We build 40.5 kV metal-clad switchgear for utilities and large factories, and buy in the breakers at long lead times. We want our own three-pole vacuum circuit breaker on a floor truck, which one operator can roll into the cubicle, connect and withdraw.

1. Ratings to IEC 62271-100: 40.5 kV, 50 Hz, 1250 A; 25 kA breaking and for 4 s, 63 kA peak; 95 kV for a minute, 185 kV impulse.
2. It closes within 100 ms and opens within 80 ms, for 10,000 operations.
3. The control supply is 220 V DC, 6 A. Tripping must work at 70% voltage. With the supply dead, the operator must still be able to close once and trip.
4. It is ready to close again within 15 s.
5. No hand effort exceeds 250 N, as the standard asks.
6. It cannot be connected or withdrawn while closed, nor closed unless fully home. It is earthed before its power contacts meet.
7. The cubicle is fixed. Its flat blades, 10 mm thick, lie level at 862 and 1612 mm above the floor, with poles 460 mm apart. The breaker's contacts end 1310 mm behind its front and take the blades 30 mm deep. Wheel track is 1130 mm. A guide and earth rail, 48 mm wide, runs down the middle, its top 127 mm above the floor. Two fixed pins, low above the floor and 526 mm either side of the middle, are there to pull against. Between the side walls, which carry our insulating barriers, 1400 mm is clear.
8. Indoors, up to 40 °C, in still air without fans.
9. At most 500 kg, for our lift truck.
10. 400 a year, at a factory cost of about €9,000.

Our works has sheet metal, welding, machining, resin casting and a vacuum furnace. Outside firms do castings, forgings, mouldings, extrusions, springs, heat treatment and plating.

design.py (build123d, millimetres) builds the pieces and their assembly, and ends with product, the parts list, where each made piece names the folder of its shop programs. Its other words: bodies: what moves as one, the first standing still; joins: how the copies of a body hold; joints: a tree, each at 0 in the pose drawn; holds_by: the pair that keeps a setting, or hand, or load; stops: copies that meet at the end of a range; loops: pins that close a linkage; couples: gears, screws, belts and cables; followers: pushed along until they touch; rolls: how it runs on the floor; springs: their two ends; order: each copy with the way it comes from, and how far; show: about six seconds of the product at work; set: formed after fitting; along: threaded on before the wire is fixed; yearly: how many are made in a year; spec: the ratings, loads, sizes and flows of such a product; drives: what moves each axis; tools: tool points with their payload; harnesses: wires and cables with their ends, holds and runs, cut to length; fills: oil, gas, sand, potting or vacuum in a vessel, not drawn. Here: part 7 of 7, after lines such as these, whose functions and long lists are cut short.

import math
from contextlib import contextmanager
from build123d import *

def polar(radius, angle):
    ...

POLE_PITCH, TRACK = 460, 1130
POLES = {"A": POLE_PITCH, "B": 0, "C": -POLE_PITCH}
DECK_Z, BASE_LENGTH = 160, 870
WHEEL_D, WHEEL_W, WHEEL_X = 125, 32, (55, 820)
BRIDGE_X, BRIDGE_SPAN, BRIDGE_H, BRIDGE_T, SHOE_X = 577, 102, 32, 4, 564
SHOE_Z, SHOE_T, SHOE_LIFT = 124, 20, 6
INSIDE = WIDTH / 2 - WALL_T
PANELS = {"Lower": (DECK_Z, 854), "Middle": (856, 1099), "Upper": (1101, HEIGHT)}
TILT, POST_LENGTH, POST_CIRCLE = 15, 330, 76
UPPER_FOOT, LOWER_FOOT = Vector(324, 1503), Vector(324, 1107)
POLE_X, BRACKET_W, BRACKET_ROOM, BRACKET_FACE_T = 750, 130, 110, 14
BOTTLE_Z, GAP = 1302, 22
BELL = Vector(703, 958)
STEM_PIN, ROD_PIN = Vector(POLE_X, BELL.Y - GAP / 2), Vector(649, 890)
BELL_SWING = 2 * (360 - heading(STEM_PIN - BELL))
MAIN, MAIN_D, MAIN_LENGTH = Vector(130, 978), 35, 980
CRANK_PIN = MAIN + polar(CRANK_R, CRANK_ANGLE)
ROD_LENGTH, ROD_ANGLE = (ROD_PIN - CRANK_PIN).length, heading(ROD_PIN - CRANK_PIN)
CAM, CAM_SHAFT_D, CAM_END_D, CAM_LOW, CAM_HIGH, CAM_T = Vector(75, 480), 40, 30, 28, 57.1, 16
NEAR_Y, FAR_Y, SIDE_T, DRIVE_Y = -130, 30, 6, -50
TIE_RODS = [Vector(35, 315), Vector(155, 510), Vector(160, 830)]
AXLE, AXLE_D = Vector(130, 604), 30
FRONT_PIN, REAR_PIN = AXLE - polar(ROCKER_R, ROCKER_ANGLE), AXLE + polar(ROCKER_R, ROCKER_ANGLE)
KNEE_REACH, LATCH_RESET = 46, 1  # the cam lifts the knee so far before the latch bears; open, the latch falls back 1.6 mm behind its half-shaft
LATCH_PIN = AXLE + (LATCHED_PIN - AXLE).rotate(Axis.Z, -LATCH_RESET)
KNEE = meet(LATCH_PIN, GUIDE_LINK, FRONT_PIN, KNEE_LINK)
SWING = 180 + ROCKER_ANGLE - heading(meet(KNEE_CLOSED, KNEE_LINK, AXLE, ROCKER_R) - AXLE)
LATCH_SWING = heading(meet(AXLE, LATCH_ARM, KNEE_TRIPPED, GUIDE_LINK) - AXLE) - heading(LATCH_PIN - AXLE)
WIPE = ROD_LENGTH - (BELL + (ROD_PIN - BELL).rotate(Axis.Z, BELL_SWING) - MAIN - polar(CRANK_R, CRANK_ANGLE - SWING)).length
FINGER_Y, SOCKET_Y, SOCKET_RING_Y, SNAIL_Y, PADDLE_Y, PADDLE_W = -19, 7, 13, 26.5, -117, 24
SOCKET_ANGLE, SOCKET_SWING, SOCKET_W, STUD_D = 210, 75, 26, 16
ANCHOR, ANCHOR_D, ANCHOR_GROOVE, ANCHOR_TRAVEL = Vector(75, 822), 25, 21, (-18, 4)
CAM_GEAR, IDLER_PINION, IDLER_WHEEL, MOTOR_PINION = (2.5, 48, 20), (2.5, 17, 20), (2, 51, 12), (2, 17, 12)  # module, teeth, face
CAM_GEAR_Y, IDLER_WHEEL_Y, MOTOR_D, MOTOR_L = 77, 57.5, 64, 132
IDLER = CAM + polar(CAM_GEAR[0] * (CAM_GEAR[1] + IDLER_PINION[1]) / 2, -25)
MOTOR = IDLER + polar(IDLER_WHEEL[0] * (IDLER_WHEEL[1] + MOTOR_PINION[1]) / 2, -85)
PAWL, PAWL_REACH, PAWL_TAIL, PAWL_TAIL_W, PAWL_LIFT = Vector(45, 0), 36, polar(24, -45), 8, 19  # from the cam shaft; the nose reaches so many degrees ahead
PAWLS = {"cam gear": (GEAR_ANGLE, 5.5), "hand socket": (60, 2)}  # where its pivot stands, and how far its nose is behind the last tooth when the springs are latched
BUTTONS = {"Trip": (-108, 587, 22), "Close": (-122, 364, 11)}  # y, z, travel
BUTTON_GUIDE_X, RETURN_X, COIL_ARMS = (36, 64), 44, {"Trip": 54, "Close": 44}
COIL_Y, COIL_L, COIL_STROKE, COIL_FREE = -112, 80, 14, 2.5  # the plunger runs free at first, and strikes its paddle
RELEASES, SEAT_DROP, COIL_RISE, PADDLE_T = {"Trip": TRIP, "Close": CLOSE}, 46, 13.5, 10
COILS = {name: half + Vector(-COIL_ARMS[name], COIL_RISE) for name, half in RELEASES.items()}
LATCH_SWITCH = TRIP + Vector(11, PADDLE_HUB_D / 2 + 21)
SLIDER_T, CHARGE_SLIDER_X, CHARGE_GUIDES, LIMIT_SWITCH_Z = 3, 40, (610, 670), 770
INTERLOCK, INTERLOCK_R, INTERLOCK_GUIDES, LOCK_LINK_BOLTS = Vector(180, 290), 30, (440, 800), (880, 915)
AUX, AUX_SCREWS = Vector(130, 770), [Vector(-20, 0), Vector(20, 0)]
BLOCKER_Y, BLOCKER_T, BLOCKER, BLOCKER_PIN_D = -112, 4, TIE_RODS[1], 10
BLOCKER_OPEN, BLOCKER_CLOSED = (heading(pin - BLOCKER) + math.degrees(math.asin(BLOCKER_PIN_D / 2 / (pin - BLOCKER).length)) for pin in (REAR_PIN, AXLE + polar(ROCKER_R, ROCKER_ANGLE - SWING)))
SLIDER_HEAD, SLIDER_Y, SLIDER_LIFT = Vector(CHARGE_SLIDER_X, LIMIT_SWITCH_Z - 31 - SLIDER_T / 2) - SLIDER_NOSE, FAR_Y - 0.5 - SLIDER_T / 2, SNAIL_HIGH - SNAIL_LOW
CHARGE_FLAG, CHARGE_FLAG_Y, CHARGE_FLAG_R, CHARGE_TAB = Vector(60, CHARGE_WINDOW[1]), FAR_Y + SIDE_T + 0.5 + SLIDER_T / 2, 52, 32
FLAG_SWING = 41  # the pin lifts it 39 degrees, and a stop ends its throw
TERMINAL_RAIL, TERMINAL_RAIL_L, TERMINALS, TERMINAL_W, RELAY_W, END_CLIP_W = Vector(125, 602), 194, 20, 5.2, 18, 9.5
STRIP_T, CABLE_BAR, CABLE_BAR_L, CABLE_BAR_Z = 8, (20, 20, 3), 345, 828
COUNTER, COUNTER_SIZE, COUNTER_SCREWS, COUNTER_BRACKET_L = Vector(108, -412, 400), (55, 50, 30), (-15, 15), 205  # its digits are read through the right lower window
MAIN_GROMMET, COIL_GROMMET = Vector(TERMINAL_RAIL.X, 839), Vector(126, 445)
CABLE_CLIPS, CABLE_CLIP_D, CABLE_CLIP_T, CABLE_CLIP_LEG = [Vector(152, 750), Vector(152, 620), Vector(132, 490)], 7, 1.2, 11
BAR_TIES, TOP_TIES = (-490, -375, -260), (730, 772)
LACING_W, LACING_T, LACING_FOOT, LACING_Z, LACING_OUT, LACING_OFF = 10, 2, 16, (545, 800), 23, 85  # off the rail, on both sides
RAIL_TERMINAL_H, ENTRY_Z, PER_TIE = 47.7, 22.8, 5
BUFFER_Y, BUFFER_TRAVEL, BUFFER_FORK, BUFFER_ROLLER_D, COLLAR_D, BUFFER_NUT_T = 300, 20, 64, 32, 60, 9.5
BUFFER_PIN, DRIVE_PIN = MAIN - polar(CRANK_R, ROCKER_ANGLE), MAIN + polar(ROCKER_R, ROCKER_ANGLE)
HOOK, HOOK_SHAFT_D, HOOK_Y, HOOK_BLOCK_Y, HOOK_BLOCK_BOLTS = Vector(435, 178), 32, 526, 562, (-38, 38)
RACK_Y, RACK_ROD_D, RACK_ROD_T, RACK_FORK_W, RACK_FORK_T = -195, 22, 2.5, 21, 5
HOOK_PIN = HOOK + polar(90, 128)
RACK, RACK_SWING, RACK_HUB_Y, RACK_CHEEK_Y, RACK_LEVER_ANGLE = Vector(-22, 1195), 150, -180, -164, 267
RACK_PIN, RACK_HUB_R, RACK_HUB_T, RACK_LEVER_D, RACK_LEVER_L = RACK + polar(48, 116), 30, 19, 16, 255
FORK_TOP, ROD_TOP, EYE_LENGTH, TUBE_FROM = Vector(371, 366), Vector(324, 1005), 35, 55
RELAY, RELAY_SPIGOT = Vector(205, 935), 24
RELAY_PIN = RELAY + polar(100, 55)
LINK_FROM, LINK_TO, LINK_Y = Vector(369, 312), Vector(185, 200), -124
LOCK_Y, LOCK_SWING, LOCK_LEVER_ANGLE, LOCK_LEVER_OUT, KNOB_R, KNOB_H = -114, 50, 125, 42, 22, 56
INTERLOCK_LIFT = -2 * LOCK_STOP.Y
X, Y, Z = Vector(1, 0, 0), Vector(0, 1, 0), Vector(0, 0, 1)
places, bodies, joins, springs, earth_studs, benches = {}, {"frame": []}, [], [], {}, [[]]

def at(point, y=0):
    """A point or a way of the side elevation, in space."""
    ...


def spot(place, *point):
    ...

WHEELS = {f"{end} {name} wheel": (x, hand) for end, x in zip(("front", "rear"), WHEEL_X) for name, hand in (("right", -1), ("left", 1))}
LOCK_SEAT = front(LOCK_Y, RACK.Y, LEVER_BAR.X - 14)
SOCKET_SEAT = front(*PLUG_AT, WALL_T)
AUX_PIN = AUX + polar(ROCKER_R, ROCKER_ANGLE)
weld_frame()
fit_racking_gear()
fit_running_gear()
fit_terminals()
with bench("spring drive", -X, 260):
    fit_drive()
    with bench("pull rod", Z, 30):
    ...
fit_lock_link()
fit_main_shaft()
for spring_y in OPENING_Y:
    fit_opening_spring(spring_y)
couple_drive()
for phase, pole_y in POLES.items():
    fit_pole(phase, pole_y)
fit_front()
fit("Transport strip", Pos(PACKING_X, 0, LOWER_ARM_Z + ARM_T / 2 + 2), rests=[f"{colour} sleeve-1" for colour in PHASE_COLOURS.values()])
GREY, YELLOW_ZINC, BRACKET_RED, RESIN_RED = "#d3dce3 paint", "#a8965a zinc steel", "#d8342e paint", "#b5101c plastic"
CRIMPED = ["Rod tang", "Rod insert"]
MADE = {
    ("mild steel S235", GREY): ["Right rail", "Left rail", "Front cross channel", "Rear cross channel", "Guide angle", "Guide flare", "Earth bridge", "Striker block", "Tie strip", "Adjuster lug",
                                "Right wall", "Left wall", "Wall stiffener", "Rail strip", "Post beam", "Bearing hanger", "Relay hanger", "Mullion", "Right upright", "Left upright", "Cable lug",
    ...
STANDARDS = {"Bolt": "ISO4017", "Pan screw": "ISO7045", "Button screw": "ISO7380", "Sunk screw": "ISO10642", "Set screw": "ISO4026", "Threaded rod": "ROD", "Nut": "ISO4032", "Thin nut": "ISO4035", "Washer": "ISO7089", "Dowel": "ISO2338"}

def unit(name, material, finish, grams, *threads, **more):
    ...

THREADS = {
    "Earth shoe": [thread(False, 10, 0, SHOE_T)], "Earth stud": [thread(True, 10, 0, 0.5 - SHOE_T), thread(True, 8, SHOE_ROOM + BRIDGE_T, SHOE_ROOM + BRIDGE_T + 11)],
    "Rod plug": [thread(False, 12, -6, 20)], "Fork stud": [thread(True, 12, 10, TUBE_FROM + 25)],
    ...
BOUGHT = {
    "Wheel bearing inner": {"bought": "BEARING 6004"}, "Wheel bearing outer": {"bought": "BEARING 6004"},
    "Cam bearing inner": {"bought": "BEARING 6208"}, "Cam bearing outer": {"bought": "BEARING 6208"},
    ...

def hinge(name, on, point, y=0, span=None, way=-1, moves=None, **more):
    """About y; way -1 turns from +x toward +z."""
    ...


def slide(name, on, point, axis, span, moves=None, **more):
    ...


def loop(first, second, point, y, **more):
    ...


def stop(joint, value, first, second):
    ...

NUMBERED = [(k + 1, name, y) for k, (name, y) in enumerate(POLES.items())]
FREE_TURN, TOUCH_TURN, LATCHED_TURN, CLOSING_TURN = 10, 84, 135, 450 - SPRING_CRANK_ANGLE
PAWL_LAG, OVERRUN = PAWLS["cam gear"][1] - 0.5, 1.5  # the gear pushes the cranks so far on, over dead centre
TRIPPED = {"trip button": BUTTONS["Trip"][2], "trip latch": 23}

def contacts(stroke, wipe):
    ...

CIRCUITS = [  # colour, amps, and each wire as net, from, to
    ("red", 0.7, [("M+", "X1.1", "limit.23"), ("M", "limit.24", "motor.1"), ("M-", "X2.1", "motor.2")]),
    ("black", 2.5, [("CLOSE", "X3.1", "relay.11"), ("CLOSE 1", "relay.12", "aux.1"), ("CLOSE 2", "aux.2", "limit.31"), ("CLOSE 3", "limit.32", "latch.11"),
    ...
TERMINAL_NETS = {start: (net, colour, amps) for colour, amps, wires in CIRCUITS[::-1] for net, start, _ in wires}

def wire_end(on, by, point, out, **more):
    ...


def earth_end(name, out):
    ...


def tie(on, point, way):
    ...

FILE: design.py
def loom(hand):
    """Ends, holds and runs on one side of the terminal row: a tie for each five terminals, and one at the top."""
    mouths = [spot(place, 0, hand * RAIL_TERMINAL_H / 2, ENTRY_Z) for place in places["Rail terminal"]]
    heights = [mouth.Z + 16 for mouth in mouths[PER_TIE - 1::PER_TIE]] + [TOP_TIES[0]]
    holds = {f"tie {k}": tie(f"Lacing bar-{1 + (hand > 0)}", (TERMINAL_RAIL.X + hand * LACING_OFF, mouths[0].Y, z), Z) for k, z in enumerate(heights)}
    tails = [[f"X{k + 1}", round((holds[f"tie {k // PER_TIE}"]["at"] - mouth).length + 4), f"tie {k // PER_TIE}"] for k, mouth in enumerate(mouths)]
    trunk = [[f"tie {k}", round(high - low + 0.3, 1), f"tie {k + 1}"] for k, (low, high) in enumerate(zip(heights, heights[1:]))]
    return {f"X{k + 1}": wire_end(f"Rail terminal-{k + 1}", "ferrule", mouth, X * hand) for k, mouth in enumerate(mouths)}, holds, tails + trunk


def socket_harness():
    ends, holds, runs = loom(-1)
    insert = SOCKET_SEAT * Pos(0, 0, 6)
    pins = {str(k + 1): spot(insert, 10 * (k // 12) - 5, 6 * (k % 12) - 33) for k in range(TERMINALS)}
    ends["socket"] = wire_end("Control socket-1", "ferrule", insert.position, X, pins={**pins, "PE": spot(insert, 0, 37)})
    ends["earth"] = earth_end("Socket wall", Z)
    return {"name": "Socket", "after": "Pan screw M5x10-1", "ends": ends, "holds": holds,
            "runs": [*runs, ["earth", 110, "tie 0"], {"via": ["socket", 230, (65, -490, 730), (55, -520, 780), "tie 4"], "cover": "ties"}],
            "wires": [[net, f"socket.{k}", f"X{k}.1", f"1.5 mm2 {colour}", amps] for k in pins for net, colour, amps in [TERMINAL_NETS[f"X{k}.1"]]] + [["PE", "socket.PE", "earth.1", "2.5 mm2 green-yellow"]]}


def drive_harness():
    ends, holds, runs = loom(1)
    runs = [["X10", 88, (190, -540, 600), "tie 0"] if run[0] == "X10" else run for run in runs]  # the counter's return goes down the loom
    relay, top, outside = places["Anti pumping relay"][0], AUX + Y * 28, NEAR_Y - SIDE_T
    entry, latch = (spot(place, 0, -46, 15) for place in places["Limit switch body"])
    ends |= {
        "relay": wire_end("Anti pumping relay-1", "ferrule", spot(relay, 0, 45, 30), X, pins={pin: spot(relay, 5 * (k % 3) - 5, 45, 27 + 6 * (k // 3)) for k, pin in enumerate(("11", "12", "14", "A1", "A2"))}),
        "counter": wire_end("Operation counter-1", "ferrule", COUNTER + Vector(COUNTER_SIZE[0], 0, COUNTER_SIZE[2]) / 2, X, row=Y, pitch=8),
        "aux": wire_end("Auxiliary switch case-1", "ferrule", at(top, FAR_Y - 80), Z, row=Y, pitch=5),
        "signal": wire_end("Auxiliary switch case-1", "ferrule", at(top, FAR_Y - 32), Z, row=Y, pitch=5),
        "limit": wire_end("Limit switch body-1", "ferrule", entry, Z, pins={pin: entry + polar(6, 45 * k) for k, pin in enumerate(("11", "12", "23", "24", "31", "32", "43", "44"))}),
        "latch": wire_end("Limit switch body-2", "ferrule", latch, Z, pins={"11": latch - X * 3, "12": latch + X * 3}),
        "motor": wire_end("Motor case-1", "lead", at(MOTOR, FAR_Y - MOTOR_L), -Y, row=X, pitch=4),
        **{name.lower(): wire_end(f"Coil case-{k + 1}", "ferrule", at(foot + Vector(18, 16), COIL_Y + 10), X, row=Z, pitch=5) for k, (name, foot) in enumerate(COILS.items())},
    }
    holds |= {
        **{f"bar {k}": tie("Cable bar-1", (TERMINAL_RAIL.X, y, CABLE_BAR_Z + 9), Y) for k, y in enumerate(BAR_TIES)},
        "bracket": tie("Counter bracket-1", (COUNTER.X, 50 - INSIDE, COUNTER.Z + 4), -Y),
        "tie 5": tie("Lacing bar-2", holds["tie 4"]["at"] + Z * (TOP_TIES[1] - TOP_TIES[0]), Z),
        **{f"clip {k}": {"by": f"Cable clip-{k + 1}", "at": at(point, outside - CABLE_CLIP_D / 2 - CABLE_CLIP_T), "along": Z} for k, point in enumerate(CABLE_CLIPS)},
        "outside": {"at": at(MAIN_GROMMET, outside - 55), "along": Y},
        "inside": tie("Tie rod-2", at(TIE_RODS[2] + polar(17, 150), NEAR_Y + 45), Y),
        "anchor": tie("Spring anchor-1", at(ANCHOR + polar(21.5, 75), FAR_Y - 55), Y),
    }
    runs += [
        ["relay", 100, "tie 4"], {"via": ["counter", 148, "bracket", 240, "tie 0"], "cover": "ties"},
        {"via": ["tie 4", 42.3, "tie 5", 150, "bar 0", 116, "bar 1", 116, "bar 2", 70, "outside", 115, at(MAIN_GROMMET, NEAR_Y), "inside"], "cover": "spiral"},
        ["inside", 60, "aux"], ["inside", 105, "signal"], ["inside", 125, (120, -70, 825), "latch"],
        {"via": ["inside", 100, "anchor", 120, (60, 12, 872), "limit"], "cover": "ties"}, {"via": ["inside", 195, (115, -62, 820), (80, -85, 770), (70, -95, 730), "trip"], "cover": "ties"},
        {"via": ["outside", 115, "clip 0", 132, "clip 1", 137, (135, outside - 5, 540), "clip 2"], "cover": "ties"},
        ["clip 2", 135, at(COIL_GROMMET, outside - 8), at(COIL_GROMMET, NEAR_Y + 4), "close"], ["clip 2", 156, at(MOTOR, outside - 12), "motor"],
    ]
    return {"name": "Drive", "after": "Interlock pin-1", "ends": ends, "holds": holds, "runs": runs,
            "wires": [[*wire, f"1.5 mm2 {colour}", amps] for colour, amps, wires in CIRCUITS for wire in wires]}


def earth_lead(name, after, size, length, first, second):
    return {"name": f"{name} earth", "after": after, "ends": {"a": first, "b": second}, "runs": [["a", length, "b"]], "wires": [["PE", "a.1", "b.1", f"{size} green-yellow"]]}


HARNESSES = [
    socket_harness(), drive_harness(),
    *[earth_lead(f"{name} panel", f"@{name.lower()} panel", "2.5 mm2", 170, earth_end(f"{name} wall", -Z), earth_end(f"{name} panel", -Z)) for name in PANELS],
    earth_lead("Drive", "Interlock pin-1", "2.5 mm2", 200, earth_end("Deck", -X), earth_end("Drive", -Z)),
]

product = {
    "name": "40.5 kV withdrawable vacuum circuit breaker",
    "yearly": 400,
    "pieces": {
        **{name: {"folder": name.lower().replace(" ", "_"), "material": material, "finish": finish, **({"threads": THREADS[name]} if name in THREADS else {}), **({"set": True} if name in CRIMPED else {})}
           for (material, finish), names in MADE.items() for name in names},
        **{name: {"bought": f"{STANDARDS[name.rpartition(' ')[0]]} {name.rpartition(' ')[2]}", "finish": YELLOW_ZINC if name.startswith(("Bolt", "Nut", "Washer")) else "zinc steel"} for name in places if name.rpartition(" ")[0] in STANDARDS},
        **{f"{name} sleeve": unit(f"adhesive-lined heat-shrink busbar sleeve, {name.lower()}, for 60 x 10", "polyolefin", f"{colour} plastic", 80) for name, colour in (("Yellow", "#e6c416"), ("Green", "#0b9c86"), ("Red", "#b4441a"))},
        **BOUGHT,
    },
    "bodies": bodies,
    "joins": joins,
    "joints": [
        *[hinge(name, "frame", Vector(x, WHEEL_D / 2), hand * TRACK / 2, way=1) for name, (x, hand) in WHEELS.items()],
        slide("earth shoe", "frame", (SHOE_X, 0, DECK_Z + BRIDGE_H), Z, [0, SHOE_LIFT]),
        {"name": "lock", "type": "hinge", "on": "frame", "moves": "lock", "at": LOCK_SEAT.position, "axis": -X, "range": [0, LOCK_SWING], "holds_by": ["Wave washer-1", "Lock plate-1"]},
        hinge("racking lever", "frame", RACK, RACK_CHEEK_Y, [0, RACK_SWING], 1, after={"lock": LOCK_SWING}, holds_by="hand"),  # at either end the lock's tongue holds it
        hinge("relay lever", "frame", RELAY, RACK_Y, [-0.5, 62.5], 1),  # it, the hooks and the interlock cam follow the lever, with half a degree of play
        hinge("racking link", "relay lever", RELAY_PIN, RACK_Y),
        hinge("hooks", "frame", HOOK, 0, [-0.5, 104.5]),
        hinge("racking rod", "hooks", HOOK_PIN, RACK_Y),
        hinge("interlock link", "racking rod", LINK_FROM, LINK_Y),
        hinge("interlock cam", "frame", INTERLOCK, NEAR_Y + 2, [-0.5, 42], 1),
        slide("interlock slider", "frame", (INTERLOCK.X, NEAR_Y + 2, INTERLOCK_GUIDES[0]), Z, [0, INTERLOCK_LIFT]),
        hinge("charging", "frame", CAM, CAM_GEAR_Y, moves="cam gear"),
        hinge("idler", "frame", IDLER, CAM_GEAR_Y),
        hinge("motor", "frame", MOTOR, FAR_Y),
        *[hinge(name, carrier, CAM + polar(PAWL.X, PAWLS[carrier][0]), y, [0, PAWL_LIFT], 1) for name, carrier, y in (("motor pawl", "cam gear", CAM_GEAR_Y + 14), ("hand pawl", "hand socket", SOCKET_RING_Y - 14))],
        hinge("hand socket", "frame", CAM, SOCKET_Y, [-SOCKET_SWING, 0], holds_by="hand"),
        hinge("cam shaft", "frame", CAM, DRIVE_Y, after={"close button": BUTTONS["Close"][2], **TRIPPED, "trip latch": LATCH_SWING, **contacts(0, 0)}),
        slide("charge flag", "frame", (CHARGE_SLIDER_X, FAR_Y - 2, CHARGE_GUIDES[0]), Z, [0, SLIDER_LIFT]),
        hinge("flag lever", "frame", CHARGE_FLAG, CHARGE_FLAG_Y, [-1, FLAG_SWING], 1),
        slide("limit switch", "frame", (CHARGE_SLIDER_X, FAR_Y - 12.5, LIMIT_SWITCH_Z - 12), Z, [0, 6]),
        slide("latch switch", "frame", at(LATCH_SWITCH - Y * 12, NEAR_Y + 12.5), Z, [0, 6]),
        *[slide(f"{name.lower()} button", "frame", (BUTTON_GUIDE_X[0], y, z), X, [0, travel], holds_by="hand") for name, (y, z, travel) in BUTTONS.items()],  # the sprung paddles push them back
        *[slide(f"{name.lower()} coil", "frame", at(foot, COIL_Y), -Z, [0, COIL_STROKE]) for name, foot in COILS.items()],
        *[hinge(f"{name.lower()} half shaft", "frame", half, DRIVE_Y, [0, 19.5]) for name, half in RELEASES.items()],
        hinge("trip latch", "frame", AXLE, DRIVE_Y, [0, LATCH_SWING], after={"trip button": BUTTONS["Trip"][2], **contacts(0, 0)}),
        hinge("guide link", "trip latch", LATCH_PIN, DRIVE_Y),
        hinge("rocker", "frame", AXLE, DRIVE_Y, [0, SWING], 1),
        hinge("knee", "rocker", FRONT_PIN, DRIVE_Y),
        hinge("pull rod", "rocker", REAR_PIN, DRIVE_Y),
        hinge("auxiliary link", "rocker", REAR_PIN, FAR_Y - 112),
        hinge("closing blocker", "frame", BLOCKER, BLOCKER_Y, [0, BLOCKER_OPEN - BLOCKER_CLOSED], 1),
        hinge("auxiliary switch", "frame", AUX, FAR_Y - 100, [0, SWING], 1),
        hinge("main shaft", "frame", MAIN, 0, [0, SWING], 1),
        slide("buffer", "frame", at(BUFFER_PIN, BUFFER_Y), Z, [0, BUFFER_TRAVEL]),
        *[joint for _, name, y in NUMBERED for joint in (
            hinge(f"bell crank {name}", "frame", BELL, y, [0, BELL_SWING]),
            slide(f"stem {name}", "frame", at(STEM_PIN, y), Z, [0, GAP], after={**TRIPPED, **{f"wipe {pole}": 0 for pole in POLES}}),
            hinge(f"rod {name}", f"bell crank {name}", ROD_PIN, y),
            slide(f"wipe {name}", f"rod {name}", at(CRANK_PIN, y), at(polar(1, ROD_ANGLE)), [0, WIPE], moves=f"sleeve {name}", after={**TRIPPED, **{f"stem {pole}": GAP for pole in POLES}}))],
    ],
    "loops": [
        loop("racking link", "racking lever", RACK_PIN, RACK_Y),
        loop("racking rod", "relay lever", ROD_TOP, RACK_Y),
        loop("interlock link", "interlock cam", LINK_TO, LINK_Y),
        loop("guide link", "knee", KNEE, DRIVE_Y),
        loop("pull rod", "main shaft", DRIVE_PIN, DRIVE_Y),
        loop("auxiliary link", "auxiliary switch", AUX_PIN, FAR_Y - 112),
        *[loop(f"sleeve {name}", "main shaft", CRANK_PIN, y) for _, name, y in NUMBERED],
        *[loop(f"stem {name}", f"bell crank {name}", STEM_PIN, y, type="slot", along=X) for _, name, y in NUMBERED],
    ],
    "couples": [
        {"follows": "idler", "drive": "charging", "ratio": -CAM_GEAR[1] / IDLER_PINION[1], "between": ["Idler pinion-1", "Cam gear-1"]},
        {"follows": "motor", "drive": "idler", "ratio": -IDLER_WHEEL[1] / MOTOR_PINION[1], "between": ["Motor pinion-1", "Idler wheel-1"]},
    ],
    "followers": [
        {"joint": "interlock slider", "between": ["Lock link-1", "Dowel 6x30-1"], "toward": -1},
        {"joint": "trip half shaft", "between": ["Trip paddle-1", "Trip button-1", "Coil plunger-1", "Interlock slider-1"], "toward": -1},
        {"joint": "close half shaft", "between": ["Close paddle-1", "Close button-1", "Coil plunger-2"], "toward": -1},
        {"joint": "latch switch", "between": ["Limit switch plunger-2", "Trip paddle-1"], "toward": -1},
        {"joint": "closing blocker", "between": ["Closing blocker-1", "Rear rocker pin-1", "Close paddle-1"], "toward": 1},
        {"joint": "hand pawl", "between": ["Drive pawl-1", "Ratchet wheel-1"], "toward": -1},
        {"joint": "motor pawl", "between": ["Drive pawl-2", "Drive disc-1", "Lift pin-1"], "toward": -1},
        {"joint": "charge flag", "between": ["Charge slider-1", "Charge cam-1"], "toward": -1},
        {"joint": "flag lever", "between": ["Charge flag-1", "Flag pin-1"], "toward": -1},
        {"joint": "limit switch", "between": ["Limit switch plunger-1", "Charge slider-1"], "toward": -1},
        {"joint": "buffer", "between": ["Buffer rod-1", "Buffer roller-1"], "toward": 1},
    ],
    "stops": [
        stop("earth shoe", 0, "Nut M8-1", "Earth bridge-1"), stop("earth shoe", SHOE_LIFT, "Earth stud-1", "Earth bush-1"),
        *[stop("lock", value, "Dowel 6x30-1", "Lock plate-1") for value in (0, LOCK_SWING)],
        *[stop("racking lever", value, "Hard dowel-1", "Lever cheek-1") for value in (0, RACK_SWING)],
        stop("hand socket", 0, "Hand socket-1", "Socket stop-1"), stop("hand socket", -SOCKET_SWING, "Hand socket-1", "Socket stop-2"),
        *[stop("trip latch", value, "Trip latch-1", "Latch stop rod-1") for value in (0, LATCH_SWING)],
        stop("main shaft", 0, "Buffer roller-1", "Stop collar-1"), stop("flag lever", FLAG_SWING, "Charge flag-1", "Shoulder screw-7"),
        *[entry for k, name, _ in NUMBERED for entry in (
            stop(f"stem {name}", GAP, f"Contact disc-{2 * k}", f"Contact disc-{2 * k - 1}"), stop(f"wipe {name}", 0, f"Spring rod-{k}", f"Crank pin-{k}"))],
        stop("trip button", 0, "Clip 10-1", "Button guide-2"), stop("trip button", BUTTONS["Trip"][2], "Trip button-1", "Button guide-2"),
        stop("close button", 0, "Clip 10-2", "Button guide-1"), stop("close button", BUTTONS["Close"][2], "Close button-1", "Button guide-1"),
        *[stop(f"{name.lower()} coil", value, f"Coil plunger-{k + 1}", f"Coil case-{k + 1}") for k, name in enumerate(RELEASES) for value in (0, COIL_STROKE)],
    ],
    "springs": springs,
    "rolls": {"along": X, "wheels": [[name, f"Wheel-{k + 1}"] for k, name in enumerate(WHEELS)]},
    "drives": [
        {"joint": "charging", "by": ["Motor case-1", "Motor shaft-1"], "rated": 190, "peak": 190, "speed": 25, "brake": False},  # 25 N m x 8.47 x 0.9; the springs ask 100 on average, 175 at most
        *[{"joint": f"{name.lower()} coil", "by": [f"Coil case-{k + 1}", f"Coil plunger-{k + 1}"], "rated": 150, "peak": 150, "speed": 600, "brake": False} for k, name in enumerate(RELEASES)],
    ],
    "tools": [{"on": "Contact disc-4", "at": (POLE_X, 0, BOTTLE_Z - GAP / 2), "payload_kg": 0}],
    "fills": [{"in": f"Chamber half-{2 * k}", "of": "vacuum", "litres": 2.5} for k, *_ in NUMBERED],
    # Supply: 220 V DC, 6 A, from the cubicle, where its miniature circuit breakers are, through the control socket to the rail terminals.
    # Motor, 0.7 A: terminals, limit switch (its NO contact, which the slider holds shut until the springs are charged), motor, terminals.
    # Close coil, 2.5 A: terminals, anti-pumping relay, auxiliary NC, limit switch NC (springs charged), latch switch NC (trip half-shaft home, so the lock is shut), coil.
    # Trip coil, 2.5 A: terminals, auxiliary NO, coil.
    # A closing command that finds the breaker closed or the springs not charged picks the relay up, through an NO contact of either switch;
    # it seals itself in and keeps the coil off until the command ends. Another auxiliary NO steps the counter.
    # The other auxiliary contacts and the limit switch's second NC contact report through the socket.
    "harnesses": HARNESSES,
    "order": benches[0],
    "show": [
        {"move": {"close coil": COIL_STROKE}, "seconds": 0.2},
        {"move": {"cam shaft": FREE_TURN, "trip latch": LATCH_RESET, **contacts(0, 0)}, "seconds": 0.2, "steady": True},
        {"move": {"cam shaft": TOUCH_TURN, "close coil": 0, "trip latch": LATCH_RESET, **contacts(GAP, 0)}, "seconds": 0.7, "steady": True},
        {"move": {"cam shaft": LATCHED_TURN, "trip latch": LATCH_RESET, **contacts(GAP, WIPE)}, "seconds": 0.2, "steady": True},
        {"move": {"cam shaft": CLOSING_TURN}, "seconds": 0.3, "steady": True},
        {"move": {"charging": CLOSING_TURN + PAWL_LAG}, "seconds": 0.6, "steady": True},
        {"move": {"charging": 360 + OVERRUN, "cam shaft": 360 + OVERRUN - PAWL_LAG}, "seconds": 0.8, "steady": True},
        {"move": {"cam shaft": 360}, "seconds": 0.1},
        {"move": {"trip coil": COIL_STROKE}, "seconds": 0.2},
        {"move": {"trip latch": 12, **contacts(GAP, WIPE - 2)}, "seconds": 0.1, "steady": True},
        {"move": {"trip latch": 26, **contacts(GAP, 0)}, "seconds": 0.1, "steady": True},
        {"move": {"trip latch": LATCH_SWING, **contacts(0, 0)}, "seconds": 0.5, "steady": True},
        {"move": {"trip latch": 0, **contacts(0, 0)}, "seconds": 0.2},
        {"move": {"trip coil": 0, "lock": LOCK_SWING}, "seconds": 0.4},
        {"move": {"racking lever": RACK_SWING}, "seconds": 1.2},
        {"move": {"roll": -300}, "seconds": 1},
    ],
    "spec": {
        "volts": 40500, "amps": 1250, "hz": 50, "ka": 25, "bil_kv": 185, "watts_lost": 330, "cooling": "AN", "ip": "IP00",
        "size": [1367, 1248, 1692],
        "grams": 400000,
        # Contact pressure when closed; the sideways force of 63 kA peak on an arm; the operator's pull on the racking lever; the charging drive.
        "loads": [{"on": "Contact disc-1", "newtons": 3080, "way": Z}, {"on": "Contact arm-1", "newtons": 690, "way": Y},
                  {"joint": "racking lever", "newtons": 250}, {"joint": "charging", "newton_metres": 190}],
        "mates": [["Contact arm-1", "bar end 60"], ["Post insert-1", "post insulator 76"], ["Terminal rail-1", "DIN rail"], ["Anti pumping relay-1", "DIN foot"],
                  ["Post beam-1", "post seat 76", at(LOWER_FOOT), at(polar(1, -TILT))]],
        "swap": {"pull": -X, "grip": "Handle-1", "release": "racking lever", "live": False, "tools": False},
    },
}
